**Background**

Schools, university labs and small workshops want to mill wood, plastics, circuit boards and light aluminium parts on a bench. We sell to them from a catalogue and need a desktop CNC milling machine. Customers fit their own milling motor. Many users are beginners, and each machine passes through many hands.

**Goals**

- Cut all round an A3 sheet: travel of at least 310 x 450 mm.
- Pass work 120 mm high under the tool mount, and occasional work 170 mm high. A few minutes of resetting by hand is acceptable for the tall work.
- Push with 250 N at the tool along each axis. Top speed is 120 mm/s.
- Carry a 3 kg tool with a 43 mm neck and a body up to 70 mm across, changed without tools.
- Carry 200 N of work on the table, clamped with M6 hardware.
- Move in steps of 0.01 mm or finer and repeat within 0.05 mm unloaded.
- Notice when an axis has lost its place.

**Constraints**

- Volume: 500 machines a year.
- Space through all movements: 700 mm wide, 850 mm deep and 700 mm high, without the customer's tool, plugs and loose cables.
- Mass: 35 kg at most, so that two people can lift it.
- Supply: an external unit of 30 V and 150 W.
- An emergency stop to ISO 13850 removes power from the motors. Releasing it must not restart them.
- The tool must not sink when power fails.
- Indoor use, in wood dust and aluminium chips.
- A motor or cable can be replaced with hand tools, without dismantling the frame.
- Cost to make: €1,600 at most, for a list price near €3,200 without milling motor.

## Design

**What the cutter asks of the frame**

The hard case is 250 N sideways at the cutter's tip, far below the guides that hold it. Strength is easy to reach at that force; stiffness is not. The second case is a power cut with a 3 kg tool hanging on the vertical axis. The third is dust, which falls on whatever lies beside the table.

**Moving the gantry, not the work**

A moving table is stiffer, but it sweeps its own length plus its travel. An A3 table needs 420 + 450 = 870 mm, over the 850 allowed. So the table stands still and a gantry runs along it. The frame is 650 mm long inside and the gantry's feet are 100 mm long, which leaves room for 543 mm of travel.

The uprights lean back from foot to head. This brings the tool axis 25 mm ahead of the foot's middle, between guide blocks 30 mm either side of it, so a vertical cutting force falls between the blocks.

**Two table heights instead of a taller gantry**

At the normal level the table is 100 mm above the floor and 136 mm pass under the tool plate. Lifting the gantry by 34 mm for tall work would raise the beam's middle from 276 to 310 mm above the Y rails. The legs would bend (310/276)³ = 1.4 times as much in every cut.

Instead the table drops 60 mm. Its upper ledges unscrew, the panels go straight down onto ledges in the side beams, and 196 mm pass. The last 58 mm of the 194 mm Z travel serve only this level. A soft limit blocks them at the upper one.

**Rails and screws**

Two 12 mm round shafts across the 504 mm between the uprights would be cheap. At mid-span they would bend 125 x 504³ / (192 x 206,000 x 1,018) = 0.40 mm under 250 N, even with fixed ends. Size 9 profile rails are supported along their whole length, so I use them on all axes: one on each Y side, two each for X and Z.

The Z blocks stand 100 mm apart. With the cutter at the lower table, 250 N put 250 x 328 / 100 = 820 N on the lower pair, or 410 N each. Sideways forces add to this, but I estimate less than 1 kN on any block, and 2 kN if both Y motors stall, against 4 kN at rest.

For thrust, a plain lead screw of 5 mm lead at 35 % efficiency needs 250 x 0.005 / (2π x 0.35) = 0.57 N m. A ball screw at 90 % needs 0.22, or 0.26 with the drag of nut and bearings. A short NEMA 23 motor of 0.55 N m holding torque should give that at 1,440 rpm, which is 120 mm/s. At low speed 0.4 N m give 400 N. Eighth steps are 5 / 1,600 = 0.003 mm.

One central Y screw would save a motor, but the lowered panels lie only 18 mm above the floor and the nut's flange is 26 mm high even over its flats. Two Y screws run inside the side beams instead.

**One drive, built four times**

The cost aim decides this: all four drives share motor, coupling, bearings, housing, nut holder, end block and encoder. Only the screws differ, and the Z motor by its brake. Two angular contact bearings take the thrust at the motor end, and a 626 floats at the far end.

The nut sets the screw's axis. Housing and end block can shift 0.4 mm each way on their plates and are tightened from outside with the nut run up to them. An Oldham coupling takes up the offset. This avoids matched bores across several pieces. A 400-line encoder on each screw shows lost steps.

**Beams from dies, plates from the laser**

The side beams alone use 2 x 0.65 x 500 = 650 m of profile a year, enough to pay for a die. Extruded 6063 gives 3 mm walls, screw ports, seal grooves and the chain's shelf in one pass. Only ends, holes and threads remain to be machined. Gantry beam and column are extruded too, and their rail seats are milled in one set-up. Welded steel would need its ends and rail seats machined too, and would have no ports, grooves or slots.

The end plates (6 mm), uprights (15 mm), carriage (10 mm) and column plates (10 mm) are laser-cut 6061, milled where something must fit. Dowels locate the gantry beam and the left side beam, so the screws there only clamp. The right side beam slides in slots and is tightened where the gantry sets it.

**Keeping dust off the Y drives**

A rail and a screw lie inside each side beam, and the cable chain in the left one. The upright enters through a 22 mm slot in the top, closed by two rubber lips that it lifts as it passes. The X screw runs in a tunnel that opens downward, because an arm from the carriage must reach its nut. The Z screw is inside the column, which is open at the back. Nuts and guide blocks have wipers.

**A table that may be cut into**

The panels are 22 mm MDF, cheap to replace after a beginner's mistake. One panel alone would sag 200 x 416³ / (48 x 3,000 x 70,800) = 1.4 mm under 200 N. Aluminium T-slot strips at 100 mm pitch have wings under the panels' edges. Two of them are about five times as stiff as the panel and bring the sag near 0.2 mm. The front and rear panels have a strip on one side only and sag at least twice that.

**Cables, stop and the Z brake**

Each drive has one 4.5 mm trunk cable. The X and Z trunks pass a chain in the left side beam and climb a milled channel in the left upright. The Z trunk goes on through a second chain in the gantry beam and a hanging loop in the column. Chains, conduits and clips open along their length, so a cable goes in with its plugs on.

The board sits in a bent steel housing behind the frame, between the Y motors. The stop button drops a relay in the motor supply and clears a latch that the controller must set anew.

Column and tool, about 6.1 kg, put 60 x 0.005 / 2π = 0.048 N m on the Z screw. The motor's detent (0.02) and the drag (0.035) hold 0.055. That margin is thin. A second relay also shorts the Z windings when power fails, but this only slows a sinking tool and cannot hold it. A sinking cutter can injure a hand, so the Z motor has a brake on its rear shaft, closed by springs. Its 0.5 N m are ten times the load, without any help from friction. Two more cores in the Z trunk feed it from the motor supply behind the stop relay, so it closes whenever the motors lose power, at an emergency stop too. It adds cost, 0.3 kg and 30 mm of height to the moving column, where 700 - 635 = 65 mm are free above the motor.

**Building and servicing it**

The screws are assembled on the bench. The gantry comes first: beam, carriage, uprights, column. The side beams then slide onto its blocks and the end plates close the frame. Electronics and table follow. The X and Z motors come off with four screws once the coupling is loosened through the bearing housing's hatch. The Z brake comes off with its motor, and the drag alone (0.035 N m) doesn't hold column and tool (0.048), so the tool is taken out and the column propped up before that coupling is loosened. For a Y motor the electronics housing comes off first, because the motor's socket reaches into it, and so do the rear table panel and the tape over the access hole. The upright's cable cover is held by tape and peels off.

**Check against the brief**

- Travel: met, 348 x 543 mm against 310 x 450. In the last 58 mm of Z the tool plate dips inside the frame, which leaves about 320 x 510 mm.
- Work height: met, 136 and 196 mm under the plate, 1 mm less under the clamp lever. Lowering the table takes 24 screws out and 14 back in, with their nuts moved to the lower ledges; the time is to be tested.
- Thrust: met by calculation at low speed, 400 N against 250. At full speed the 250 N hang on a motor torque still to be tested. Raising Z at full speed, 60 N of the 250 go into weight, so upward cuts at 250 N must run slower.
- Speed: 120 mm/s by calculation; the motor's torque at 1,440 rpm is to be tested.
- Tool: met, 3 kg, 43 mm collar with hand lever, bodies up to 77 mm if they stand 1 mm above the plate, clear of the lever's hub.
- Table: met, M6 slots; 200 N put 200 x 416 x 11 / (4 x 70,800) = 3.2 N/mm² into a panel even without strips, against about 18 for MDF.
- Step: met, 0.003 mm against 0.01. Repeatability: to be tested.
- Lost place: the encoders are fitted; the controller's response is to be tested.
- Space: met, 599.5 mm wide, 766 mm deep over the gantry's full sweep, 665 mm high with the Z motor's brake, against 700 x 850 x 700. The stop button stands apart on its cable.
- Mass: met, 28.3 kg against 35.
- Supply: not shown yet for cuts in X and Y. Three motors at 250 N and 0.12 m/s deliver 90 W, about 130 W with losses, and the Z brake takes 6 W to stay open. That is 136 W of 150 on an estimate, so the draw has to be measured and the controller must cap it. With Z at full thrust and speed as well it would be about 176 W, so such moves must run slower.
- Stop: for the axis motors the circuit is laid out to do what is asked; it is to be tested against ISO 13850. The milling motor only loses its run and speed signals; one that ignores them keeps turning, so a switched outlet must be added before release.
- Tool held without power: met by calculation, 0.5 N m of brake against a load of 0.048 N m. How far a moving tool still runs before the brake has closed is to be tested, above all with worn drives.
- Dust: to be tested; the X tunnel, the column's open back and the electronics housing's vents are the weak places. The vents need a filter against chips, which isn't drawn yet.
- Service: met for the motors, though a Y motor needs the electronics housing off. Missed for the cables inside the side beams, the X and Z trunks among them: an end plate has to come off to reach them. Before release both side beams need openings with screwed covers, through which the chain and the leads can be changed; where they can go, and what they cost in stiffness, has to be worked out. The model doesn't have these openings yet.
- Cost: not costed, so the €1,600 are open until all parts are priced. Shared drives, extrusions and MDF serve it.

The main weakness is stiffness. I estimate that the gantry beam lets the tool give 0.18 mm along Y at 250 N, so accurate work needs light finishing cuts. Along X the uprights bend across their 15 mm, each on a single rail; that give has to be worked out before release.

design.py (build123d, millimetres) builds the pieces and their assembly, and ends with product, the parts list, where each made piece names the folder of its shop programs. Its other words: bodies: what moves as one, the first standing still; joins: how the copies of a body hold; joints: a tree, each at 0 in the pose drawn; couples: gears, screws, belts and cables; followers: pushed along until they touch; cables: drawn only; order: each copy with the way it comes from, and how far; show: about six seconds of the product at work; beside: lies by the product; slings: cloth or cord fast to two bodies; bends: pressed aside as the other moves; carries: the load of its use; yearly: how many are made in a year; spec: the ratings, loads, sizes and flows of such a product; drives: what moves each axis; tools: tool points with their payload. Part 1 of 4:

FILE: design.py
"""PRO: a three-axis moving-gantry desktop router with a 43 mm tool collar."""

from dataclasses import dataclass
from math import asin, atan2, cos, degrees, radians, sin, sqrt, tan

from build123d import *


# ---------------------------------------------------------------- travels and pose
Y_TRAVEL, X_TRAVEL, Z_TRAVEL = 543, 348, 194
GANTRY_Y, CARRIAGE_X, Z_BELOW_TOP = 36, 56, 49
TOP_SPEED = 120

# ---------------------------------------------------------------- holes, ports and slots
CLEAR = {2: 2.4, 3: 3.4, 4: 4.5, 5: 5.5, 6: 6.6}
PITCH = {2: 0.4, 3: 0.5, 4: 0.7, 5: 0.8, 6: 1, 8: 1}
SUNK = {3: 6.9, 4: 9.2, 5: 11.4}  # countersinks for ISO 10642 heads
LEAD_IN, POINT = 0.5, 0.3  # a bore's chamfer; the length of a drill's point, as a part of its diameter
WALL, EASE = 3, 0.4  # wall and least corner radius of the extrusions
PORT_WALL, PORT_SLIT, PORT_THREAD = 2, 2.2, 18  # screw ports
SLOT_M5 = (5.5, 2, 8.6, 4)  # T-slot for DIN 562 M5 nuts: opening, lip, width, height
SLOT_M6 = (6.6, 2.5, 10.6, 8)  # T-slot for DIN 557 M6 nuts
SLOT_WALL = 2.5
DOWEL_D, DOWEL_L, DOWEL_OUT, DOWEL_PRESS, DOWEL_SLIP, DOWEL_SLOT = 4, 10, 4, 3.97, 4.03, 5  # ISO 2338 pins
DOWEL_HOLE_H, DOWEL_SEAT_H = DOWEL_L - DOWEL_OUT + 1, DOWEL_OUT + 0.5

# ---------------------------------------------------------------- profile rail guides, size 9 with long blocks (MGN9H)
# A block bears 4.0 kN at rest. With the cutter on the table the heaviest loaded one takes 0.7 kN at 250 N, and 2 kN when both Y motors stall.
RAIL_W, RAIL_H, RAIL_PITCH, RAIL_SHORT, RAIL_CHAMFER = 9, 6.5, 40, 1, 0.5
RAIL_HOLE, RAIL_SEAT_D, RAIL_SEAT_H, RACE_Z, RACE_D, RACE_PLAY = 3.5, 6, 3.5, 4.5, 1.2, 0.03
GUIDE_H, GUIDE_W, GUIDE_L, GUIDE_BODY, GUIDE_CLEAR, GUIDE_TAP = 10, 20, 40, 30, 2, (3, 3.5)
GUIDE_ACROSS, GUIDE_ALONG, GUIDE_GRIP, GUIDE_SEAT_D, GUIDE_GROOVE = 15, 16, 3.5, 6, 20.4
RAIL_BED, RAIL_SHOULDER, RAIL_TAP, RAIL_STRIP_W, RAIL_STRIP_T = 5.5, 1, (5.8, 6.6), 8, 0.2
CARRIER_T = 10  # every plate that carries guide blocks

# ---------------------------------------------------------------- screw drives, measured from the inner face of the motor plate
MOTOR_W, MOTOR_HOLES, PILOT_D, SHAFT_D, SHAFT_L = 56.4, 47.14, 38.1, 6.35, 20.6  # NEMA 23
MOTOR_FLANGE, MOTOR_CAP, MOTOR_STACK, MOTOR_L = 5, 9, 19, 41
BRAKE_D, BRAKE_L, BRAKE_DISC_D, BRAKE_DISC_T, BRAKE_DISC_AT = 48, 30, 34, 4, 6  # behind the Z motor; the motor's screws pass beside it
PILOT_SEAT_D, PILOT_SEAT_H, MOTOR_BORE = 38.2, 2, 23  # NEMA 23 pilot, and room for the coupling
BOOT_OUT, BOOT_W, BOOT_H, SOCKET_OUT, SOCKET_W, SOCKET_H, PLUG_W = 8.5, 22, 17, 12.5, 35, 10, 26
NOSE_W, NOSE_L, NOSE_GRIP = 22, 5.5, 0.16
WINDOW_OFF, WINDOW_L, WINDOW_W, WINDOW_R = 32, 24, 11, 3.5  # cable way under each motor boot; the boot backs into it as the plug is pulled
SCREW_D, LEAD, JOURNAL_D, TAIL_D, TAIL_OUT, TAIL_KEY = 12, 5, 8, 6, 3, 3
COUPLING_D, COUPLING_L, COUPLING_GAP, COUPLING_SCREW, COUPLING_HUB = 19, 25, 6, 6, 3.5
DISC_BORE = 8  # the motor's shaft and the screw end inside the coupling's disc, which slides clear of them
# The nut sets the screw's axis. Housing and end block float on their plates and are tightened from outside, with the nut run up to them.
FLOAT = 0.4  # each way
HOUSING_W, HOUSING_T, HOUSING_L, HOUSING_R, HOUSING_GRIP, HOUSING_SEAT_D = 48, 28, 50, 3, 2.8, 9
HOUSING_BOLTS, RETAINER_BOLT = [(20, -10), (-20, 10)], 17
BELL_D, SHOULDER_D, SHOULDER_T = 21, 17, 2
HATCH_W, HATCH_L, HATCH_AT, HATCH_R = 16, 20, 18, 4.5  # reaches the coupling's clamp from either side
FIXED_D, FIXED_W, FLOAT_D, FLOAT_W = 22, 7, 19, 6  # bearings 708 and 626
NIP = 0.6  # the bearings stand so far out of the housing, and the retainer clamps even the narrowest pair's outer rings
SEAT_AT = HOUSING_L - 2 * FIXED_W
RETAINER_T, SPACER_D, SPACER_L, SPACER_BORE, LOCK_NUT_H = 4, 12, 2, 8.1, 8
NUT_D, NUT_PLAY, NUT_L, FLANGE_D, FLANGE_FLATS, FLANGE_T, FLANGE_PCD = 24, 0.04, 30, 40, 26, 6, 32
OVERRUN = 1  # from the end of a travel to its hard stop
NUT_HOME = HOUSING_L + RETAINER_T + OVERRUN  # nearest place of the nut to its motor plate
HOLDER_W, HOLDER_L, HOLDER_SEAT, HOLDER_BACK, HOLDER_R = 42, 18, 15, 14, 4
HOLDER_BOLT, HOLDER_BOLT_AT = 15.5, 4.5
HOLDER_AT = NUT_L - FLANGE_T - HOLDER_L
FLANGE_HOLES = [(a * FLANGE_PCD / 2 * cos(radians(30)), b * FLANGE_PCD / 4) for a in (-1, 1) for b in (-1, 1)]
FLANGE_TAP, HOLDER_TAP, HOUSING_TAP, MOTOR_TAP, SWITCH_TAP = (7, 8.5), (11.5, 14), (10.5, 13), (7, 9.5), (4.3, 5.2)  # thread and drill depths
END_BOLT, END_HOLE_D, END_GRIP, END_SEAT_D = 16, 11, 3, 6.3
BLOCK_W, BLOCK_T, BLOCK_L, BLOCK_R, BLOCK_SEAT, BLOCK_HOLE = 42, 26, 9, 8, 7.5, 15
FLOAT_AT = (BLOCK_SEAT - FLOAT_W) / 2  # the floating bearing's room at each side
ENCODER_D, ENCODER_L, ENCODER_EAR, ENCODER_HUB_D, ENCODER_GAP, ENCODER_BOLT = 24, 7, 3, 12, 0.5, 7
SWITCH_L, SWITCH_H, SWITCH_T, SWITCH_HOLES, SWITCH_HOLE_BACK = 19.8, 10.2, 6.4, 9.5, 7.3
SENSOR_PLUG, SENSOR_NOSE, SENSOR_SHROUD = (7, 3.6, 4), (5.5, 2, 2.5), (8, 4, 3)  # width, thickness and length
PLUNGER_OUT, PLUNGER_PRESS, PLUNGER_TRAVEL, SWITCH_FACE = 2.5, 0.8, 2.2, 51  # the hard stop comes before the plunger's end
STRIKE_AT = SWITCH_FACE + PLUNGER_OUT - PLUNGER_PRESS

# ---------------------------------------------------------------- frame, from the middle plane and the floor
FRAME_W, BED_L, PLATE_T, FOOT_H, TABLE_Z = 583, 650, 6, 4, 100
BEAM_IN, CROWN_X, CROWN_R, CORNER_R = 217, 238, 115, 6
GROOVE_Z, GROOVE_PITCH, GROOVE_R, GROOVE_DEEP = 52, 7, 5, 0.4
Y_SCREW_X, Y_SCREW_Z = 237, 44
FRAME_PORTS = [(237.5, 86, 6), (237.5, 10, 6), (272, 77, 5), (272, 10, 5)]
FOOT_X, FOOT_Y, FOOT_D, NOTCH_W, NOTCH_H = 225, 310, 25, 10, 8
UPRIGHT_IN, UPRIGHT_T, SEAL_SLOT = 252, 15, 22
SEAL_X = UPRIGHT_IN + UPRIGHT_T / 2
SEAL_ROOT_Z, SEAL_TIP_Z, SEAL_T, SEAL_RAMP, SEAL_LIFT = {-1: 95.8, 1: 90.6}, 96.7, 1, 45, 9.5
SEAL_NECK, SEAL_BEAD, SEAL_BLOCK, SEAL_SQUEEZE = (1.5, 1.2), (2, 3), (5.5, 3.7), 0.25  # depth and height of the lip's groove
FRAME_DOWELS, WEB_ROOT = [(223, 94), (265, 10)], (260.5, 276.6)
Y_GUIDE_BASE, Y_GUIDE_SUNK, SHELF_Z, ACCESS_D = 60, 3, 17, 6.5
Y_RAIL_X = UPRIGHT_IN + CARRIER_T - Y_GUIDE_SUNK + GUIDE_H
TAPE_W, TAPE_T, TAPE_SUNK = 19, 0.2, 0.4  # shuts the access holes of the inner wall
LEDGE_X, LEDGE_W, LEDGE_H, LEVEL_DROP = 208, 18, 14, 60
LEDGE_FLANGE, LEDGE_LOW, LEDGE_BOLT_Z, LEDGE_BOLT_PITCH, LEDGE_BOLTS, LEDGE_SHORT = 5, 54, 59, 140, 5, 1
KEY_Z, KEY_H, KEY_OUT, KEY_PLAY, LEDGE_DROP_D, LEDGE_DROP_H = 72, 4, 2, 0.15, 14.5, 3  # the ledge's key in the wall; the hole that takes M6 square nuts
GUTTER_Z, GUTTER_W, GUTTER_H, GUTTER_T = 80, 4, 3.5, 2  # carries the encoder's lead
LEAD_WAY_W, LEAD_WAY_DEEP, LEAD_WAY_Z, LEAD_WAY_CUT = 8, 3, 78.5, 7  # leads both leads round the end of the wall

# ---------------------------------------------------------------- table
TABLE_PITCH, PANEL_W, FRONT_PANEL_W, PANEL_T, TABLE_GAP, PANELS = 100, 84, 50, 22, 0.2, 6
PANEL_L, STRIP_W = 2 * (BEAM_IN - TABLE_GAP), TABLE_PITCH - PANEL_W
PANEL_SEAT_D, PANEL_SEAT_H, STRIP_BELOW, STRIP_SLOT_H = 11.5, 6.5, 0.5, 6
DROP_W, DROP_L, DROP_R = 12, 16, 5  # takes a DIN 557 M6 nut flat
WING_W, WING_T = 6, 3
LEDGE_Z = TABLE_Z - PANEL_T
STRIP_H = PANEL_T - STRIP_BELOW
FRONT_PANEL_Y = (FRONT_PANEL_W - BED_L) / 2
STRIP_Y = [FRONT_PANEL_W - BED_L / 2 + STRIP_W / 2 + k * TABLE_PITCH for k in range(PANELS)]
PANEL_Y = [y + TABLE_PITCH / 2 for y in STRIP_Y]

# ---------------------------------------------------------------- gantry, from the middle of the upright's foot and the floor
FOOT_L, HEAD_FRONT, HEAD_REAR, HEAD_Z, HEAD_CROWN_R = 100, 68, 154, 381, 260
NECK_Z, HEEL_Z, FRONT_SLOPE, REAR_SLOPE = 266, 109, 49, 54
KNEE_R, NAPE_R, HEEL_R, NECK_R, HEAD_R, TIP_R = 40, 30, 20, 10, 12, 2
SOLE_Z, STEP_Z = 21, 84  # the foot is thinned below the step
BEAM_FRONT, BEAM_LOW, BEAM_INSET, BEAM_MID = 72, 261, 1, 318
GROOVE_BACK, GROOVE_H, CHANNEL_BACK, CHANNEL_OPEN, CHANNEL_H, CHANNEL_LIP = 80, 22, 90, 38, 50, 2.5
X_RAIL_Y, X_RAIL_Z, X_GUIDE_BASE, X_GUIDE_SUNK = 78, (274.5, 365), 64, 2
RAIL_WALL, REAR_WALL, TUNNEL_Z, TOP_SLOT_Y = 6, 2.5, 290, 121
X_SCREW_Y, X_SCREW_Z = 124, 275
STOP_OFF, STOP_RIB = 5, 7.5  # from the X nut at the end of its travel to the stop screw; the rib that holds its thread
GANTRY_PORTS = [(88, 366), (95, 347), (142, 347), (95, 311), (142, 311), (88, 273)]
GANTRY_DOWELS = [(96, 296), (148.5, 355)]
CLIP_X, CLIP_PITCH, CLIP_L, CLIP_W, CLIP_H = -240, 60, 20, 14, 7
STRIKER_D, STRIKER_HOLE, STRIKER_L, STRIKER_Z = 5, 4.97, 28, Y_SCREW_Z + HOUSING_W / 2 + SWITCH_T / 2
STRIKER_Y = BED_L / 2 - STRIKE_AT - STRIKER_D / 2 - Y_TRAVEL / 2
Y_HOLDER_BOLT_Y = BED_L / 2 - NUT_HOME - HOLDER_AT - HOLDER_BOLT_AT - Y_TRAVEL / 2
COVER_T, COVER_W, COVER_GAP, COVER_R = 1.5, 53, 0.3, 4
COVER_LOW, COVER_KNEE, COVER_TOP, COVER_TIP = 82, 240, 260, 66
DUCT_Y, DUCT_W, DUCT_DEEP, BRANCH_W, BRANCH_Y, BRANCH_TOP = 19.5, 13, 7, 7, 77, 306
CROSSING = (18.5, 67, 19, 22)  # cable window in the left foot: middle, width, height
BAY, BAY_DEEP = (119, 241, 28, 32), 11  # room for the cables' bends behind the X motor's window

# ---------------------------------------------------------------- cable chains
CHAIN_W, CHAIN_H, CHAIN_WALL, CHAIN_LINK, CHAIN_R = 13, 10, 1.5, 12, 20
TONGUE_L, TONGUE_T, TONGUE_HOLES = 18, 3, 9
BRACKET_T, BRACKET_R, BRACKET_END, X_BRACKET_BOLT, Y_BRACKET_BOLT = 3, 3, 6, 15, 12
Y_CHAIN_X, Y_CHAIN_FIXED, Y_CHAIN_MOVING, Y_CHAIN_LOOP = 281.5, 309, -1, -132  # the fixed end lies within a finger's reach of the beam's end
Y_CHAIN_Z = SHELF_Z + CHAIN_H / 2 + CHAIN_R
X_CHAIN_Y, X_CHAIN_FIXED, X_CHAIN_LOOP = 82, 21, 148
Y_BRACKET_REACH = Y_CHAIN_X - UPRIGHT_IN - CARRIER_T
Y_BRACKET_Z = Y_CHAIN_Z + CHAIN_R - CHAIN_H / 2 - BRACKET_T
X_BRACKET_Z = BEAM_MID + CHAIN_R - CHAIN_H / 2

# ---------------------------------------------------------------- carriage and column, from the Z screw and the floor
CARRIAGE_REAR = X_RAIL_Y - GUIDE_H + X_GUIDE_SUNK
X_BRACKET_REACH = (CHANNEL_BACK - CARRIAGE_REAR) / 2
Z_SCREW_Y = CARRIAGE_REAR - CARRIER_T - HOLDER_SEAT
CARRIAGE_W, CARRIAGE_TOP, CARRIAGE_R = 105, 389, 3
Z_RAIL_X, Z_GUIDE_Z, CHAMBER_X = 42, (268, 368), 31.5
BAR_W, BAR_T, BAR_BOLT, BAR_BOLT_IN, BAR_RELIEF_L, BAR_RELIEF_H = 21, 13, 6, 4.5, 23, 3.5
Z_RAIL_Y = HOLDER_SEAT - BAR_T - GUIDE_H
Z_NUT_TOP, Z_SWITCH_X, Z_STRIKER, Z_STRIKER_OUT = 330, -21, (-22.5, HOLDER_SEAT - SWITCH_T / 2), 22
Z_CABLE_X, Z_CABLE_Z, Z_CABLE_W, Z_CABLE_L = -28.5, 332, 10, 16  # the trunk's plugs for the board pass it
Z_HOLDER_BOLT_Z = Z_NUT_TOP - HOLDER_AT - HOLDER_BOLT_AT
ARM_W, ARM_LOW, ARM_PLAY, ARM_BOLT, ARM_BOLT_IN, ARM_NOSE, ARM_TAP, ARM_R = 44, 250, 0.3, 17, 4, 1, (11.3, 13), 4
X_STRIKER_X, X_STRIKER_L, X_STRIKER_TOP, X_SWITCH_Y = 17, 35, 288, 109
X_SWITCH_FACE = X_TRAVEL / 2 + X_STRIKER_X + STRIKER_D / 2 + PLUNGER_OUT - PLUNGER_PRESS
X_HOLDER_BOLT_X = NUT_HOME + HOLDER_AT + HOLDER_BOLT_AT - UPRIGHT_IN + X_TRAVEL / 2
ARM_FRONT = CARRIAGE_REAR - CARRIER_T
ARM_L = X_SCREW_Y + HOLDER_W / 2 + 2 - ARM_FRONT
COLUMN_W, COLUMN_L, COLUMN_FRONT, COLUMN_REAR, COLUMN_R, COLUMN_SLOTS = 113, 338, -31, 24, 3, 99
COLUMN_PORTS = [(-38, -24), (38, -24), (-48.5, -14), (48.5, -14)]
END_T, TOP_REAR, TAB_OUT, TAB_W, TAB_ROOT = 10, 29, 5, 58, 76
NUT_WAY_PLAY, NUT_WAY_R = 0.3, 1.3  # round the top plate's way into each T-slot
COLUMN_LOW = 197
CARRIAGE_LOW = COLUMN_LOW + Z_BELOW_TOP + OVERRUN  # the tool plate's hard stop
Z_SWITCH_FACE = COLUMN_LOW + Z_BELOW_TOP + Z_STRIKER_OUT - PLUNGER_PRESS + PLUNGER_OUT
COLLAR_D, COLLAR_Y, COLLAR_R = 43, -70, 32  # 43 mm Euro neck, for motors up to 77 across
LUG_X, LUG_L, CLAMP_X, SEAT_X, NOSE_R, SLIT_W, CLAMP_TAP = 39, 14, 32, 24, 4, 0.6, (28, 31)  # the slit shuts before an empty collar yields
LEVER_D, LEVER_L, LEVER_REACH, LEVER_STUD = 12, 28, 36, 25

# ---------------------------------------------------------------- electronics housing, from the rear plate's outer face and the floor
BOX_W, BOX_D, BOX_LOW, BOX_Z, BOX_SLOPE, SHEET_T, SHEET_R, SHEET_GAP = 406, 64, 6.5, 70, 24, 1.5, 1.5, 0.3
LID_FLANGE, LID_RETURN, LID_BOLT_Z, BOX_BOLTS, TAB_BOLTS, TRAY_TAB_W = 15, 20, 79, (-150, 150), (-175, 175), 24
TRAY_FLANGE_W, TRAY_FLANGE_H, TRAY_BOLT_Z, TRAY_RELIEF = 380, 20, 21, 2
TRAY_Z, TRAY_D = BOX_LOW + SHEET_T, BOX_D - SHEET_T - SHEET_R
PLUG_NOTCH_L, PLUG_NOTCH_H = 42, 37
CONDUIT_D, CONDUIT_BORE, CONDUIT_Z, CONDUIT_Y, CONDUIT_R, CONDUIT_IN = 13, 10, 22, 51, 28, 4
CONDUIT_ROOT, CONDUIT_PITCH, CONDUIT_GRIP = 11.5, 3.5, 0.3
VENT_L, VENT_W, VENT_PITCH, VENTS, VENT_Z = 20, 4, 12, 15, 37
LEAD_CLIP, LOOP_CLIP, CLIP_BASE, CLIP_WALL, CLIP_BAND = (5, 3), (10, 8.5), 0.5, 1, 12  # room inside the cable clips
GROMMET_BORE, GROMMET_GRIP, GROMMET_LIP = 4.5, 0.8, 1.5
CLINCH_D, STANDOFF_D, STANDOFF_L = 5.4, 4.2, 8
BOARD_L, BOARD_W, BOARD_T, BOARD_Y, BOARD_HOLE = 250, 56, 1.6, 34, 3.2
BOARD_HOLES = [(x, y) for x in (-120, -35, 50, 120) for y in (-21, 21)]
BOARD_Z = TRAY_Z + STANDOFF_L
HEADER_X, HEADER_Y = {"Y left": -93, "Z": -60, "X": -10, "Y right": 23}, -23  # a motor plug and a sensor plug for each drive
SOCKETS = {"supply": (104, 6.5, 12, 13), "stop": (87, 6, 14, 13), "USB": (67, 5, 14, 11), "accessory": (5, 6.3, 41, 14)}  # x, height above the board, opening
SOCKET_LEGS = [(SOCKETS["accessory"][0] + way * 33.3 / 2, BOARD_W / 2 - 9.12) for way in (-1, 1)]  # D-sub 15
BUTTON_AT, BUTTON_BOX, BUTTON_BOX_H, BUTTON_D, BUTTON_H = (-90, 110), 68, 36, 40, 20  # the cabled stop button


# ================================================================ features that many pieces share
def core(size):
    """The tap drill of a metric thread."""
    return size - PITCH[size]


def at(origin, z=(0, 0, 1), x=None):
    return Plane(origin, x_dir=x, z_dir=z).location


def both(points):
    return [(side * p[0], *p[1:]) for side in (-1, 1) for p in points]


def bar(x0, x1, y0, y1, mode=Mode.ADD):
    with Locations(((x0 + x1) / 2, (y0 + y1) / 2)):
        Rectangle(abs(x1 - x0), abs(y1 - y0), mode=mode)


def disc(x, y, d, mode=Mode.ADD):
    with Locations((x, y)):
        Circle(d / 2, mode=mode)


def t_slot(place, slot):
    """A T-slot whose mouth lies at the place and opens toward its +Y."""
    opening, lip, width, height = slot
    with Locations(place):
        bar(-opening / 2, opening / 2, 1, -lip, Mode.SUBTRACT)
        bar(-width / 2, width / 2, -lip, -lip - height, Mode.SUBTRACT)


def slot_box(place, slot):
    """The walls round a T-slot."""
    _, lip, width, height = slot
    with Locations(place):
        bar(-width / 2 - SLOT_WALL, width / 2 + SLOT_WALL, -0.5, -lip - height - SLOT_WALL)


def port_boss(x, y, size):
    disc(x, y, size + 2 * PORT_WALL)


def port(x, y, size, opens):
    """A screw port at the tap's core size, open toward the given angle."""
    with Locations(Location((x, y), opens)):
        Circle(core(size) / 2, mode=Mode.SUBTRACT)
        bar(0, size / 2 + PORT_WALL + 0.3, -PORT_SLIT / 2, PORT_SLIT / 2, Mode.SUBTRACT)


def corners(sketch):
    """The corners of a section that are not rounded yet."""
    found = []
    for vertex in sketch.vertices():
        spot = Vector(vertex)
        ways = [e.tangent_at(u) * (1 - 2 * u) for e in sketch.edges() for u in (0, 1) if (e.position_at(u) - spot).length < 1e-4]
        if len(ways) == 2 and 50 < ways[0].get_angle(ways[1]) < 150:
            found.append(vertex)
    return found


def nearest(sketch, *points):
    return [sketch.vertices().sort_by_distance((*p, 0))[0] for p in points]


def drilled(places, d, depth):
    """Holes along -Z of each place."""
    with Locations(*places):
        Cylinder(d / 2, depth, align=(Align.CENTER, Align.CENTER, Align.MAX), mode=Mode.SUBTRACT)


def tapped(places, size, thread, drill=None):
    drilled(places, size, thread)
    if drill:
        drilled(places, core(size), drill)


def countersunk(places, d, mouth, depth):
    """Holes with a 90 degree mouth: a screw's seat or a lead-in."""
    drilled(places, d, depth)
    with Locations(*places):
        Cone(d / 2, mouth / 2, (mouth - d) / 2, align=(Align.CENTER, Align.CENTER, Align.MAX), mode=Mode.SUBTRACT)


def bored(places, d, depth):
    countersunk(places, d, d + 2 * LEAD_IN, depth)


def on(z, points, way=1):
    """Places on the face at height z that looks along way * Z."""
    return [at((x, y, z), (0, 0, way)) for x, y in points]


def square(x, y, side):
    return [(x + a * side / 2, y + b * side / 2) for a in (-1, 1) for b in (-1, 1)]


def band(points, width):
    """The outline of a strip of even width along a polyline."""
    line = [Vector(*p) for p in points]
    ways = [(b - a).normalized() for a, b in zip(line, line[1:])]
    mitres = [(a + b) / (1 + a.dot(b)) for a, b in zip(ways[:1] + ways, ways + ways[-1:])]
    left, right = ([(p.X - s * m.Y * width / 2, p.Y + s * m.X * width / 2) for p, m in zip(line, mitres)] for s in (1, -1))
    return right + left[::-1]


def counterbored(places, d, seat_d, thick, grip):
    """Screw holes through a plate, with so much of it left under each head."""
    drilled(places, d, thick)
    drilled(places, seat_d, thick - grip)


def motor_seat(x, y, outer, way, thick, thread, drill=None):
    """The NEMA 23 face on the outside of a plate."""
    drilled(on(outer, [(x, y)], way), MOTOR_BORE, thick)
    bored(on(outer, [(x, y)], way), PILOT_SEAT_D, PILOT_SEAT_H)
    tapped(on(outer, square(x, y, MOTOR_HOLES), way), 4, thread, drill)


def housing_seats(places, thick):
    """The heads of a bearing housing's screws lie under the motor"""
    counterbored(places, 4 + 2 * FLOAT, HOUSING_SEAT_D, thick, HOUSING_GRIP)


def end_seats(places, thick):
    counterbored(places, 3 + 2 * FLOAT, END_SEAT_D, thick, END_GRIP)


def dowel_seats(rounds=(), slots=(), angle=0):
    """The outlines of blind seats for dowels: a round one locates, a slot at that angle only clocks."""
    with BuildSketch(mode=Mode.PRIVATE) as seats:
        for point in rounds:
            disc(*point, DOWEL_SLIP)
        with Locations(*slots):
            SlotOverall(DOWEL_SLOT, DOWEL_SLIP, rotation=angle)
    return seats.sketch


def dowel_pair(first, second):
    return dowel_seats([first], [second], degrees(atan2(second[1] - first[1], second[0] - first[0])))


def end_places(points, length):
    """Places on both ends of an extrusion that lies along Z about the origin."""
    return [place for way in (-1, 1) for place in on(way * length / 2, points, way)]


def stations(length):
    """Where the screws of a rail lie along an extrusion of that length, from its middle."""
    count = (length - RAIL_SHORT - RAIL_W) // RAIL_PITCH + 1
    return [(k - (count - 1) / 2) * RAIL_PITCH for k in range(count)]


def guide_bolts(middles):
    """The screws of guide blocks that run along X."""
    return [(x + a * GUIDE_ALONG / 2, y + b * GUIDE_ACROSS / 2) for x, y in middles for a in (-1, 1) for b in (-1, 1)]


# ================================================================ frame
def frame_outline(x0):
    """The right-hand outline that the side beam and both end plates share, from x0 outward."""
    edge = FRAME_W / 2
    shoulder = TABLE_Z - CROWN_R + sqrt(CROWN_R**2 - (edge - CROWN_X) ** 2)
    with BuildSketch(mode=Mode.PRIVATE) as outline:
        with BuildLine():
            Polyline((CROWN_X, TABLE_Z), (x0, TABLE_Z), (x0, FOOT_H), (edge, FOOT_H), (edge, shoulder))
            RadiusArc((CROWN_X, TABLE_Z), (edge, shoulder), CROWN_R)
        make_face()
        fillet(nearest(outline, (edge, FOOT_H), (edge, shoulder)), CORNER_R)
    return outline.sketch


def side_beam_section():
    skin, edge, wall = frame_outline(BEAM_IN), FRAME_W / 2, BEAM_IN + WALL
    (top_x, top_z, _), _, (out_x, out_z, _), _ = FRAME_PORTS
    pin_x, pin_z = FRAME_DOWELS[0]
    foot_slot, lower_ledge = Location((FOOT_X, FOOT_H), 180), LEDGE_Z - LEVEL_DROP
    with BuildSketch(mode=Mode.PRIVATE) as section:
        add(skin)
        offset(amount=-WALL, kind=Kind.INTERSECTION, mode=Mode.SUBTRACT)
        # the rail's web with its shoulder, and behind it the chain's shelf
        bar(Y_RAIL_X, Y_RAIL_X + RAIL_BED, FOOT_H + 1, Y_SCREW_Z + RAIL_W / 2 + 1)
        bar(Y_RAIL_X - RAIL_SHOULDER - EASE, Y_RAIL_X, Y_SCREW_Z - RAIL_W / 2 - WALL, Y_SCREW_Z - RAIL_W / 2)
        bar(Y_RAIL_X, edge - 1, SHELF_Z - WALL, SHELF_Z)
        bar(*WEB_ROOT, FOOT_H + 1, SHELF_Z)
        # bosses for ports and dowels, and their webs
        for x, z, size in FRAME_PORTS:
            port_boss(x, z, size)
        port_boss(pin_x, pin_z, DOWEL_D)
        bar(wall - 1, pin_x, pin_z - DOWEL_D, TABLE_Z - 1)
        bar(wall - 1, pin_x + DOWEL_D, pin_z, TABLE_Z - 1)
        bar(top_x - WALL / 2, top_x + WALL / 2, top_z, TABLE_Z - 1)
        bar(out_x - WALL / 2, out_x + WALL / 2, out_z, SEAL_ROOT_Z[1])
        bar(out_x, edge - 1, out_z - WALL / 2, out_z + WALL / 2)
        bar(FOOT_X, top_x - 1, FOOT_H + 1, FOOT_H + SLOT_M5[1] + SLOT_M5[3] + SLOT_WALL)
        slot_box(foot_slot, SLOT_M5)
        # the slot for the upright, with a groove for a sealing lip in each edge
        for way, z in SEAL_ROOT_Z.items():
            x = SEAL_X + way * SEAL_SLOT / 2
            bar(x, x + way * SEAL_BLOCK[0], z - SEAL_BLOCK[1], z + SEAL_BEAD[1] / 2 + 0.5)
            bar(x, x + way * SEAL_NECK[0], z - SEAL_NECK[1] / 2, z + SEAL_NECK[1] / 2, Mode.SUBTRACT)
            bar(x + way * SEAL_NECK[0], x + way * (SEAL_NECK[0] + SEAL_BEAD[0]), z - SEAL_BEAD[1] / 2, z + SEAL_BEAD[1] / 2, Mode.SUBTRACT)
        bar(SEAL_X - SEAL_SLOT / 2, SEAL_X + SEAL_SLOT / 2, STEP_Z, TABLE_Z, Mode.SUBTRACT)
        # the ledge of the table's lower level; the seat of the upper one, and the gutter behind it
        bar(BEAM_IN - LEDGE_W, BEAM_IN + 1, lower_ledge, lower_ledge - LEDGE_H)
        t_slot(Location((LEDGE_X, lower_ledge)), SLOT_M6)
        bar(BEAM_IN, BEAM_IN + LEDGE_FLANGE, LEDGE_LOW, GUTTER_Z)
        bar(BEAM_IN, BEAM_IN + KEY_OUT + KEY_PLAY, KEY_Z - KEY_H / 2 - KEY_PLAY, KEY_Z + KEY_H / 2, Mode.SUBTRACT)
        bar(wall, wall + GUTTER_W + GUTTER_T, GUTTER_Z - GUTTER_T, GUTTER_Z + GUTTER_H)
        bar(wall, wall + GUTTER_W, GUTTER_Z, GUTTER_Z + GUTTER_H, Mode.SUBTRACT)
        t_slot(foot_slot, SLOT_M5)
        for (x, z, size), opens in zip(FRAME_PORTS, (270, 90, 270, 0)):
            port(x, z, size, opens)
        fillet(corners(section), EASE)
        bar(BEAM_IN, BEAM_IN + TAPE_SUNK, Y_SCREW_Z - TAPE_W / 2 - 0.5, Y_SCREW_Z + TAPE_W / 2 + 0.5, Mode.SUBTRACT)
        for k in range(3):
            disc(edge + GROOVE_R - GROOVE_DEEP, GROOVE_Z + k * GROOVE_PITCH, 2 * GROOVE_R, Mode.SUBTRACT)
    return section.sketch


def tapped_ports(ports, length):
    for x, y, size in ports:
        tapped(end_places([(x, y)], length), size, PORT_THREAD)


COUPLING_Y = BED_L / 2 + PLATE_T - COUPLING_GAP - COUPLING_L + COUPLING_HUB
COUPLING_HOLES = [at((BEAM_IN, Y_SCREW_Z + up * COUPLING_SCREW, way * COUPLING_Y), (-1, 0, 0)) for way in (-1, 1) for up in (-1, 1)]
RAIL_ACCESS, Y_RAIL_TAPS = ([at((x, Y_SCREW_Z, along), (-1, 0, 0)) for along in stations(BED_L)] for x in (BEAM_IN, Y_RAIL_X))
ANCHOR_HOLES = [at((Y_CHAIN_X, FOOT_H, end * Y_CHAIN_FIXED + way * TONGUE_HOLES / 2), (0, -1, 0)) for end in (-1, 1) for way in (-1, 1)]
LEDGE_TAPS = [at((BEAM_IN, LEDGE_BOLT_Z, (k - (LEDGE_BOLTS - 1) / 2) * LEDGE_BOLT_PITCH), (-1, 0, 0)) for k in range(LEDGE_BOLTS)]
LEDGE_DROP = at((LEDGE_X, LEDGE_Z - LEVEL_DROP, 0), (0, 1, 0))


def make_side_beam():
    """One piece for both sides, so both ends are alike. The dowel holes are placed from the rail's seat."""
    with BuildPart() as beam:
        extrude(side_beam_section(), BED_L / 2, both=True)
        tapped_ports(FRAME_PORTS, BED_L)
        drilled(end_places(FRAME_DOWELS, BED_L), DOWEL_PRESS, DOWEL_HOLE_H)
        drilled(RAIL_ACCESS + COUPLING_HOLES, ACCESS_D, WALL)  # for the keys of the rail's screws and of the coupling
        tapped(Y_RAIL_TAPS, 3, RAIL_BED)
        tapped(LEDGE_TAPS, 4, LEDGE_FLANGE)
        drilled([LEDGE_DROP], LEDGE_DROP_D, LEDGE_DROP_H)
        with Locations(LEDGE_DROP * Pos(0, 0, -LEDGE_DROP_H)):
            Cone(0, LEDGE_DROP_D / 2, POINT * LEDGE_DROP_D, align=(Align.CENTER, Align.CENTER, Align.MAX), mode=Mode.SUBTRACT)
        drilled(ANCHOR_HOLES, ACCESS_D, WALL)
        drilled(ANCHOR_HOLES, CLEAR[3], SHELF_Z - FOOT_H)
    return beam.part


def ledge_section():
    with BuildSketch(mode=Mode.PRIVATE) as section:
        bar(BEAM_IN - LEDGE_W, BEAM_IN, LEDGE_Z - LEDGE_H, LEDGE_Z)
        bar(BEAM_IN - LEDGE_FLANGE, BEAM_IN, LEDGE_LOW, LEDGE_Z)
        bar(BEAM_IN, BEAM_IN + KEY_OUT, KEY_Z - KEY_H / 2, KEY_Z + KEY_H / 2)
        t_slot(Location((LEDGE_X, LEDGE_Z)), SLOT_M6)
        fillet(corners(section), EASE)
    return section.sketch


LEDGE_HOLES = [place * Pos(0, 0, LEDGE_FLANGE) for place in LEDGE_TAPS]


def make_table_ledge():
    """Carries the table at its upper level. It is unscrewed for the lower one, so that the panels go straight down and their screws lie open."""
    with BuildPart() as ledge:
        extrude(ledge_section(), (BED_L - LEDGE_SHORT) / 2, both=True)
        drilled(LEDGE_HOLES, CLEAR[4], LEDGE_FLANGE)
    return ledge.part


def end_plate_outline():
    with BuildSketch(mode=Mode.PRIVATE) as outline:
        add(frame_outline(0))
        bar(FOOT_X - NOTCH_W / 2, FOOT_X + NOTCH_W / 2, 0, FOOT_H + NOTCH_H, Mode.SUBTRACT)
        fillet(nearest(outline, *[(FOOT_X + way * NOTCH_W / 2, FOOT_H + NOTCH_H) for way in (-1, 1)]), 1)
        mirror(about=Plane.YZ)
    return outline.sketch


def frame_holes(size):
    return on(PLATE_T, both([p[:2] for p in FRAME_PORTS if p[2] == size]))


Y_SCREWS = both([(Y_SCREW_X, Y_SCREW_Z)])
Y_END_BOLTS = [(x, z + way * END_BOLT) for x, z in Y_SCREWS for way in (-1, 1)]
Y_HOUSING_BOLTS = [(x + b, z + a) for x, z in Y_SCREWS for a, b in HOUSING_BOLTS]
BOX_TAPS = [(x, z) for x in BOX_BOLTS for z in (TRAY_BOLT_Z, LID_BOLT_Z)]
CONDUIT_HOLES = on(PLATE_T, both([(Y_CHAIN_X, CONDUIT_Z)]))
LEAD_WAY = [(Y_SCREW_X - WINDOW_OFF + x, z) for x, z in ((0, Y_SCREW_Z + LEAD_WAY_CUT), (0, LEAD_WAY_Z - LEAD_WAY_CUT), (LEAD_WAY_CUT, LEAD_WAY_Z), (3 * LEAD_WAY_CUT, LEAD_WAY_Z))]


def frame_dowel_seats(left):
    """The left beam is located. The right one slides in slots, and is tightened with the gantry run up to that plate."""
    with BuildSketch(mode=Mode.PRIVATE) as seats:
        add(dowel_pair(*[(left * x, z) for x, z in FRAME_DOWELS]))
        add(dowel_seats(slots=[(-left * x, z) for x, z in FRAME_DOWELS]))
    return seats.sketch


def make_front_plate():
    with BuildPart() as plate:
        extrude(end_plate_outline(), PLATE_T, dir=(0, 0, 1))
        for size in (5, 6):
            drilled(frame_holes(size), CLEAR[size], PLATE_T)
        drilled(on(PLATE_T, Y_SCREWS), END_HOLE_D, PLATE_T)
        end_seats(on(PLATE_T, Y_END_BOLTS), PLATE_T)
        extrude(frame_dowel_seats(-1), DOWEL_SEAT_H, dir=(0, 0, 1), mode=Mode.SUBTRACT)
    return plate.part


def rear_plate_outline():
    with BuildSketch(mode=Mode.PRIVATE) as outline:
        add(end_plate_outline())
        with Locations(*both([(Y_SCREW_X - WINDOW_OFF, Y_SCREW_Z)])):
            RectangleRounded(WINDOW_W, WINDOW_L, WINDOW_R, mode=Mode.SUBTRACT)
    return outline.sketch


def make_rear_plate():
    with BuildPart() as plate:
        extrude(rear_plate_outline(), PLATE_T, dir=(0, 0, 1))
        for size in (5, 6):
            drilled(frame_holes(size), CLEAR[size], PLATE_T)
        drilled(CONDUIT_HOLES, CONDUIT_D, PLATE_T)
        for x, z in Y_SCREWS:
            motor_seat(x, z, PLATE_T, 1, PLATE_T, PLATE_T)
        housing_seats(on(PLATE_T, Y_HOUSING_BOLTS), PLATE_T)
        tapped(on(PLATE_T, BOX_TAPS), 4, PLATE_T)
        extrude(frame_dowel_seats(1), DOWEL_SEAT_H, dir=(0, 0, 1), mode=Mode.SUBTRACT)
        with BuildSketch():
            for a, b in zip(LEAD_WAY, LEAD_WAY[1:]):
                SlotArc(Edge.make_line(a, b), LEAD_WAY_W)
            mirror(about=Plane.YZ)
        extrude(amount=LEAD_WAY_DEEP, mode=Mode.SUBTRACT)
    return plate.part


# ================================================================ table
def strip_section():
    opening, lip, width, _ = SLOT_M6
    with BuildSketch(mode=Mode.PRIVATE) as section:
        bar(-STRIP_W / 2, STRIP_W / 2, 0, STRIP_H)
        bar(-STRIP_W / 2 - WING_W, STRIP_W / 2 + WING_W, 0, WING_T)
        bar(-width / 2, width / 2, 0, STRIP_H - lip - STRIP_SLOT_H - SLOT_WALL, Mode.SUBTRACT)
        t_slot(Location((0, STRIP_H)), (opening, lip, width, STRIP_SLOT_H))
        fillet(corners(section), EASE)
    return section.sketch


STRIP_TOP = Plane((0, STRIP_H, 0), x_dir=(1, 0, 0), z_dir=(0, 1, 0))


def make_table_strip():
    with BuildPart() as strip:
        extrude(strip_section(), PANEL_L / 2, both=True)
        with BuildSketch(STRIP_TOP):  # nuts are dropped in here
            RectangleRounded(DROP_W, DROP_L, DROP_R)
        extrude(amount=-SLOT_M6[1] - STRIP_SLOT_H, mode=Mode.SUBTRACT)
    return strip.part


PANEL_HOLES = both([(LEDGE_X, 0)])


def panel(width, rebates):
    half = width / 2 - TABLE_GAP
    with BuildPart() as board:
        with BuildSketch():
            Rectangle(PANEL_L, 2 * half)
        extrude(amount=PANEL_T)
        with BuildSketch():  # the rebates press the strips' wings onto the ledges
            for way in rebates:
                bar(-PANEL_L / 2, PANEL_L / 2, way * half, way * (half - WING_W))
        extrude(amount=WING_T, mode=Mode.SUBTRACT)
        with Locations(*on(PANEL_T, PANEL_HOLES)):
            CounterBoreHole(CLEAR[6] / 2, PANEL_SEAT_D / 2, PANEL_SEAT_H)
    return board.part


def make_table_panel():
    return panel(PANEL_W, (-1, 1))


def make_front_panel():
    return panel(FRONT_PANEL_W, (1,))


# ================================================================ gantry
def crown(y, inset=0):
    """The height of the upright's head, or of the beam's top inside it."""
    return HEAD_Z - inset - HEAD_CROWN_R + sqrt(HEAD_CROWN_R**2 - (y - HEAD_FRONT) ** 2)


def slant(z, ahead=0):
    """The point at height z on the upright's rear edge, or so far ahead of it."""
    return (FOOT_L / 2 - ahead + (z - HEEL_Z) / tan(radians(REAR_SLOPE)), z)


def upright_outline():
    toe, heel = -FOOT_L / 2, FOOT_L / 2
    knee = (toe, NECK_Z - (HEAD_FRONT - toe) * tan(radians(FRONT_SLOPE)))
    nape = (HEAD_REAR, HEEL_Z + (HEAD_REAR - heel) * tan(radians(REAR_SLOPE)))
    brow, back = (HEAD_FRONT, HEAD_Z), (HEAD_REAR, crown(HEAD_REAR))
    with BuildSketch(mode=Mode.PRIVATE) as outline:
        with BuildLine():
            Polyline(brow, (HEAD_FRONT, NECK_Z), knee, (toe, SOLE_Z), (heel, SOLE_Z), (heel, HEEL_Z), nape, back)
            RadiusArc(brow, back, HEAD_CROWN_R)
        make_face()
        for point, radius in ((knee, KNEE_R), (nape, NAPE_R), ((heel, HEEL_Z), HEEL_R), ((HEAD_FRONT, NECK_Z), NECK_R), (back, HEAD_R)):
            fillet(nearest(outline, point), radius)
        fillet(nearest(outline, brow, (toe, SOLE_Z), (heel, SOLE_Z)), TIP_R)
    return outline.sketch


Y_GUIDES = both([(Y_GUIDE_BASE / 2, Y_SCREW_Z)])
Y_GROOVE = (Y_SCREW_Z + GUIDE_W / 2 - GUIDE_GROOVE, Y_SCREW_Z + GUIDE_W / 2)  # its upper wall rests on the blocks
Y_HOLDER_BOLTS = [(Y_HOLDER_BOLT_Y, Y_SCREW_Z + way * HOLDER_BOLT) for way in (-1, 1)]
Y_BRACKET_BOLTS = [(Y_CHAIN_MOVING + way * TONGUE_HOLES / 2, Y_BRACKET_Z + Y_BRACKET_BOLT) for way in (-1, 1)]
X_END_BOLTS = [(X_SCREW_Y + way * END_BOLT, X_SCREW_Z) for way in (-1, 1)]
X_HOUSING_BOLTS = [(X_SCREW_Y - a, X_SCREW_Z - b) for a, b in HOUSING_BOLTS]
X_WINDOW = (X_SCREW_Y, X_SCREW_Z - WINDOW_OFF)


def upright(way):
    """What both uprights share. The inner face is z = 0, and the outer face lies toward way * Z."""
    with BuildPart(mode=Mode.PRIVATE) as plate:
        extrude(upright_outline(), UPRIGHT_T, dir=(0, 0, way))
        with BuildSketch(Plane.XY.offset(way * CARRIER_T)):
            bar(-FOOT_L, FOOT_L, 0, STEP_Z)
        extrude(amount=way * UPRIGHT_T, mode=Mode.SUBTRACT)
        with BuildSketch(Plane.XY.offset(way * (CARRIER_T - Y_GUIDE_SUNK))):
            bar(-FOOT_L, FOOT_L, *Y_GROOVE)
        extrude(amount=way * UPRIGHT_T, mode=Mode.SUBTRACT)
        counterbored(on(0, guide_bolts(Y_GUIDES), -way), CLEAR[3], GUIDE_SEAT_D, CARRIER_T - Y_GUIDE_SUNK, GUIDE_GRIP)
        drilled(on(0, GANTRY_PORTS, -way), CLEAR[5], UPRIGHT_T)
        extrude(dowel_pair(*GANTRY_DOWELS), DOWEL_SEAT_H, dir=(0, 0, way), mode=Mode.SUBTRACT)
        countersunk(on(way * CARRIER_T, Y_HOLDER_BOLTS, way), CLEAR[4], SUNK[4], CARRIER_T)
        drilled(on(0, [(STRIKER_Y, STRIKER_Z)], -way), STRIKER_HOLE, CARRIER_T)
    return plate.part


def make_right_upright():
    with BuildPart() as plate:
        add(upright(1))
        drilled(on(UPRIGHT_T, [(X_SCREW_Y, X_SCREW_Z)]), END_HOLE_D, UPRIGHT_T)
        end_seats(on(UPRIGHT_T, X_END_BOLTS), UPRIGHT_T)
    return plate.part


def cover_outline():
    low, knee = slant(HEEL_Z - 4, COVER_W), slant(COVER_KNEE, COVER_W)
    with BuildSketch(mode=Mode.PRIVATE) as outline:
        Polygon((low[0], COVER_LOW), (HEAD_REAR + 10, COVER_LOW), (HEAD_REAR + 10, COVER_TOP), (COVER_TIP, COVER_TOP), knee, low, align=None)
        fillet(outline.vertices(), COVER_R)
    return outline.sketch


DUCT = [(DUCT_Y, CROSSING[1]), (DUCT_Y, HEEL_Z), slant(BAY[1] - 6, FOOT_L / 2 - DUCT_Y)]
BRANCH = [slant(208, FOOT_L / 2 - DUCT_Y + 2), (97, 222), (97, 243.5), (BRANCH_Y, 263.5), (BRANCH_Y, BRANCH_TOP)]
RISER = [(111, 254), (95.5, 268)]


def bay_outline():
    with BuildSketch(mode=Mode.PRIVATE) as outline:
        with Locations(BAY[:2]):
            RectangleRounded(*BAY[2:], WINDOW_R)
    return outline.sketch


def duct_outline():
    """The cable channel in the left upright: both trunks up the leg, the Z trunk on to the beam's channel, the X leads into its tunnel."""
    with BuildSketch(mode=Mode.PRIVATE) as outline:
        for line, width in ((DUCT, DUCT_W), (BRANCH, BRANCH_W), (RISER, BRANCH_W)):
            for a, b in zip(line, line[1:]):
                SlotArc(Edge.make_line(a, b), width)
        add(bay_outline())
    return outline.sketch


def make_left_upright():
    with BuildPart() as plate:
        add(upright(-1))
        motor_seat(X_SCREW_Y, X_SCREW_Z, -UPRIGHT_T, -1, UPRIGHT_T, *MOTOR_TAP)
        housing_seats(on(-UPRIGHT_T, X_HOUSING_BOLTS, -1), UPRIGHT_T)
        tapped(on(0, Y_BRACKET_BOLTS), 3, CARRIER_T)
        with BuildSketch():
            add(cover_outline())
            offset(amount=COVER_GAP)
        extrude(amount=-COVER_T, mode=Mode.SUBTRACT)
        extrude(duct_outline(), DUCT_DEEP, dir=(0, 0, -1), mode=Mode.SUBTRACT)
        extrude(bay_outline(), BAY_DEEP, dir=(0, 0, -1), mode=Mode.SUBTRACT)
        with BuildSketch():
            with Locations(CROSSING[:2]):
                RectangleRounded(*CROSSING[2:], WINDOW_R)
            with Locations(X_WINDOW):
                RectangleRounded(WINDOW_L, WINDOW_W, WINDOW_R)
        extrude(amount=-UPRIGHT_T, mode=Mode.SUBTRACT)
    return plate.part


def make_cable_cover():
    with BuildPart() as cover:
        with BuildSketch():
            add(cover_outline())
            add(upright_outline(), mode=Mode.INTERSECT)
        extrude(amount=-COVER_T)
    return cover.part


TOP_SLOT = Location((TOP_SLOT_Y, crown(TOP_SLOT_Y, BEAM_INSET)), -degrees(asin((TOP_SLOT_Y - HEAD_FRONT) / HEAD_CROWN_R)))


def gantry_section():
    rear, floor, roof = HEAD_REAR - BEAM_INSET, BEAM_MID - CHANNEL_H / 2, BEAM_MID + CHANNEL_H / 2 + 1
    brow, back = (BEAM_FRONT, crown(BEAM_FRONT, BEAM_INSET)), (rear, crown(rear, BEAM_INSET))
    with BuildSketch(mode=Mode.PRIVATE) as section:
        with BuildLine():
            Polyline(brow, (BEAM_FRONT, BEAM_LOW), (rear, BEAM_LOW), back)
            RadiusArc(brow, back, HEAD_CROWN_R)
        make_face()
        fillet(nearest(section, back), HEAD_R - BEAM_INSET)
        # the hollow, and the tunnel below it in which the screw runs
        with BuildSketch(mode=Mode.SUBTRACT):
            add(section.sketch)
            offset(amount=-REAR_WALL, kind=Kind.INTERSECTION)
            bar(GROOVE_BACK, rear - REAR_WALL, BEAM_LOW, TUNNEL_Z)
            bar(BEAM_FRONT, GROOVE_BACK + RAIL_WALL, BEAM_LOW, HEAD_Z, Mode.SUBTRACT)
            bar(BEAM_FRONT, CHANNEL_BACK + WALL, floor - WALL, roof + WALL, Mode.SUBTRACT)
            bar(BEAM_FRONT, rear, TUNNEL_Z, TUNNEL_Z + WALL, Mode.SUBTRACT)
        # two grooves for the guide blocks, each with the bed of its rail, and the chain's channel between them
        for z in X_RAIL_Z:
            bar(BEAM_FRONT, GROOVE_BACK, z - GROOVE_H / 2, z + GROOVE_H / 2, Mode.SUBTRACT)
            bar(X_RAIL_Y - RAIL_SHOULDER, GROOVE_BACK, z - RAIL_W / 2 - PORT_WALL, z + RAIL_W / 2 + PORT_WALL)
        bar(BEAM_FRONT + CHANNEL_LIP, CHANNEL_BACK, floor, roof, Mode.SUBTRACT)
        bar(BEAM_FRONT, CHANNEL_BACK, BEAM_MID - CHANNEL_OPEN / 2, BEAM_MID + CHANNEL_OPEN / 2, Mode.SUBTRACT)
        # bosses for ports and dowels, and a web between the upper pair of ports
        for y, z in GANTRY_PORTS:
            port_boss(y, z, 5)
        for y, z in GANTRY_DOWELS:
            port_boss(y, z, DOWEL_D)
        (low_y, low_z), (high_y, high_z) = GANTRY_DOWELS
        bar(CHANNEL_BACK + 1, low_y, TUNNEL_Z + 1, low_z + DOWEL_D)
        bar(CHANNEL_BACK + 1, low_y + DOWEL_D, TUNNEL_Z + 1, low_z)
        bar(high_y, rear - 1, high_z - DOWEL_D, high_z + DOWEL_D)
        (web_y, web_z), (rib_y, rib_z) = GANTRY_PORTS[1], GANTRY_PORTS[4]
        bar(GROOVE_BACK, rear - 1, web_z - WALL / 2, web_z + WALL / 2)
        bar(rib_y, rear - 1, rib_z - WALL / 2, rib_z + WALL / 2)
        bar(X_SCREW_Y - 5, X_SCREW_Y + 5, TUNNEL_Z + 1, TUNNEL_Z + STOP_RIB)
        for (y, z), opens in zip(GANTRY_PORTS, (0, 90, 90, 0, 180, 0)):
            port(y, z, 5, opens)
        slot_box(TOP_SLOT, SLOT_M5)
        t_slot(TOP_SLOT, SLOT_M5)
        fillet(corners(section), EASE)
    return section.sketch


X_ANCHOR_Z = 2 * BEAM_MID - X_BRACKET_Z + X_BRACKET_BOLT
X_ANCHORS = [at((CHANNEL_BACK, X_ANCHOR_Z, X_CHAIN_FIXED + way * TONGUE_HOLES / 2), (-1, 0, 0)) for way in (-1, 1)]
X_STOP = at((X_SCREW_Y, TUNNEL_Z, NUT_HOME + X_TRAVEL + NUT_L + STOP_OFF - UPRIGHT_IN), (0, -1, 0))

X_SWITCH_TAPS = [at((X_SWITCH_Y + way * SWITCH_HOLES / 2, TUNNEL_Z, X_SWITCH_FACE + SWITCH_HOLE_BACK), (0, -1, 0)) for way in (-1, 1)]
X_RAIL_TAPS = [at((X_RAIL_Y, z, along), (-1, 0, 0)) for z in X_RAIL_Z for along in stations(2 * UPRIGHT_IN)]


def make_gantry_beam():
    with BuildPart() as beam:
        extrude(gantry_section(), UPRIGHT_IN, dir=(0, 0, 1), both=True)
        with BuildSketch():  # the rails' seats are milled in one set-up
            for z in X_RAIL_Z:
                bar(BEAM_FRONT, X_RAIL_Y, z - RAIL_W / 2, z + RAIL_W / 2 + PORT_WALL)
        extrude(amount=UPRIGHT_IN, both=True, mode=Mode.SUBTRACT)
        tapped(X_RAIL_TAPS, 3, *RAIL_TAP)
        tapped_ports([(y, z, 5) for y, z in GANTRY_PORTS], 2 * UPRIGHT_IN)
        drilled(end_places(GANTRY_DOWELS, 2 * UPRIGHT_IN), DOWEL_PRESS, DOWEL_HOLE_H)
        tapped(X_ANCHORS, 3, WALL)
        tapped([X_STOP], 5, STOP_RIB)
        tapped(X_SWITCH_TAPS, 2, WALL)
    return beam.part


# ================================================================ carriage and column
X_GUIDES = [(way * X_GUIDE_BASE / 2, z) for z in X_RAIL_Z for way in (-1, 1)]
X_GROOVES = [(z + GUIDE_W / 2 - GUIDE_GROOVE, z + GUIDE_W / 2) for z in X_RAIL_Z]  # their upper walls rest on the blocks
BAR_BOLTS = both([(BAR_BOLT, z) for z in (CARRIAGE_LOW + BAR_BOLT_IN, CARRIAGE_TOP - BAR_BOLT_IN)])
BAR_DOWEL = (0, CARRIAGE_LOW + BAR_BOLT_IN)
CARRIAGE_BOLTS = [(side * Z_RAIL_X + x, z) for side in (-1, 1) for x, z in BAR_BOLTS]
Z_HOLDER_BOLTS = both([(HOLDER_BOLT, Z_HOLDER_BOLT_Z)])
X_BRACKET_BOLTS = both([(TONGUE_HOLES / 2, X_BRACKET_Z - X_BRACKET_BOLT)])
Z_SWITCH_BOLTS = [(Z_SWITCH_X + way * SWITCH_HOLES / 2, Z_SWITCH_FACE + SWITCH_HOLE_BACK) for way in (-1, 1)]
ANCHOR_ACCESS = [(X_CHAIN_FIXED - CARRIAGE_X + way * TONGUE_HOLES / 2, X_ANCHOR_Z) for way in (-1, 1)]
Z_CABLE_HOLE = (Z_CABLE_X, Z_CABLE_Z)
ARM_TOP = ARM_LOW + CARRIER_T
NOTCH_RELIEFS = [(way * ((ARM_W + ARM_PLAY) / 2 - 1.5), ARM_TOP - 1.5) for way in (-1, 1)]  # for the arm's square edges
ARM_TAPS = [at((way * ARM_BOLT, ARM_TOP, CARRIER_T - ARM_BOLT_IN), (0, -1, 0)) for way in (-1, 1)]


def carriage_outline():
    half = (ARM_W + ARM_PLAY) / 2
    with BuildSketch(mode=Mode.PRIVATE) as outline:
        bar(-CARRIAGE_W / 2, CARRIAGE_W / 2, CARRIAGE_LOW, CARRIAGE_TOP)
        fillet(outline.vertices(), CARRIAGE_R)
        bar(-half, half, CARRIAGE_LOW, ARM_TOP, Mode.SUBTRACT)
    return outline.sketch


def carriage_dowel_seats():
    """The right bar turns about its dowel to set the column upright; the left one follows it in a slot."""
    return dowel_seats([(Z_RAIL_X, BAR_DOWEL[1])], [(-Z_RAIL_X, BAR_DOWEL[1])])


def make_carriage_plate():
    """The rear face is z = 0 and carries the X blocks."""
    with BuildPart() as plate:
        extrude(carriage_outline(), CARRIER_T, dir=(0, 0, 1))
        with BuildSketch():
            for groove in X_GROOVES:
                bar(-CARRIAGE_W, CARRIAGE_W, *groove)
        extrude(amount=X_GUIDE_SUNK, mode=Mode.SUBTRACT)
        counterbored(on(CARRIER_T, guide_bolts(X_GUIDES)), CLEAR[3], GUIDE_SEAT_D, CARRIER_T - X_GUIDE_SUNK, GUIDE_GRIP)
        drilled(on(CARRIER_T, CARRIAGE_BOLTS), CLEAR[4], CARRIER_T)
        with BuildSketch(Plane.XY.offset(CARRIER_T)):
            add(carriage_dowel_seats())
        extrude(amount=-DOWEL_SEAT_H, mode=Mode.SUBTRACT)
        countersunk(on(0, Z_HOLDER_BOLTS, -1), CLEAR[4], SUNK[4], CARRIER_T)
        tapped(on(CARRIER_T, X_BRACKET_BOLTS), 3, CARRIER_T)
        tapped(on(CARRIER_T, Z_SWITCH_BOLTS), 2, *SWITCH_TAP)
        drilled(on(CARRIER_T, ANCHOR_ACCESS + NOTCH_RELIEFS), ACCESS_D, CARRIER_T)
        with BuildSketch():
            with Locations(Z_CABLE_HOLE):
                SlotOverall(Z_CABLE_L, Z_CABLE_W, rotation=90)
        extrude(amount=CARRIER_T, mode=Mode.SUBTRACT)
        tapped(ARM_TAPS, 5, *ARM_TAP)
    return plate.part


Z_GUIDE_BOLTS = [(x, z) for z, x in guide_bolts([(z, 0) for z in Z_GUIDE_Z])]


def make_guide_bar():
    """Takes two Z blocks on its front face and lies on the carriage, z = 0. Its screws are reached from behind, above and below the gantry beam."""
    with BuildPart() as strap:
        with BuildSketch():
            bar(-BAR_W / 2, BAR_W / 2, CARRIAGE_LOW, CARRIAGE_TOP)
        extrude(amount=BAR_T)
        with BuildSketch():  # room for the heads of the blocks' screws
            with Locations(*[(0, z) for z in Z_GUIDE_Z]):
                Rectangle(BAR_W, BAR_RELIEF_L)
        extrude(amount=BAR_RELIEF_H, mode=Mode.SUBTRACT)
        drilled(on(BAR_T, Z_GUIDE_BOLTS), CLEAR[3], BAR_T)
        tapped(on(BAR_T, BAR_BOLTS), 4, BAR_T)
        drilled(on(BAR_T, [BAR_DOWEL]), DOWEL_PRESS, BAR_T)
    return strap.part


ARM_BOLTS = both([(ARM_BOLT, ARM_BOLT_IN)])
X_HOLDER_BOLTS = [(X_HOLDER_BOLT_X, X_SCREW_Y - ARM_FRONT + way * HOLDER_BOLT) for way in (-1, 1)]
X_STRIKER = (X_STRIKER_X, X_SWITCH_Y - ARM_FRONT)


def arm_outline():
    with BuildSketch(mode=Mode.PRIVATE) as outline:
        bar(-ARM_W / 2, ARM_W / 2, -ARM_NOSE, ARM_L)
        fillet(outline.vertices(), ARM_R)
    return outline.sketch


def make_nut_arm():
    """Reaches from the carriage under the gantry beam to the X nut, and carries the X striker."""
    with BuildPart() as arm:
        extrude(arm_outline(), CARRIER_T, dir=(0, 0, 1))
        drilled(on(CARRIER_T, ARM_BOLTS), CLEAR[5], CARRIER_T)
        drilled(on(CARRIER_T, [X_STRIKER]), STRIKER_HOLE, CARRIER_T)
        countersunk(on(0, X_HOLDER_BOLTS, -1), CLEAR[4], SUNK[4], CARRIER_T)
    return arm.part
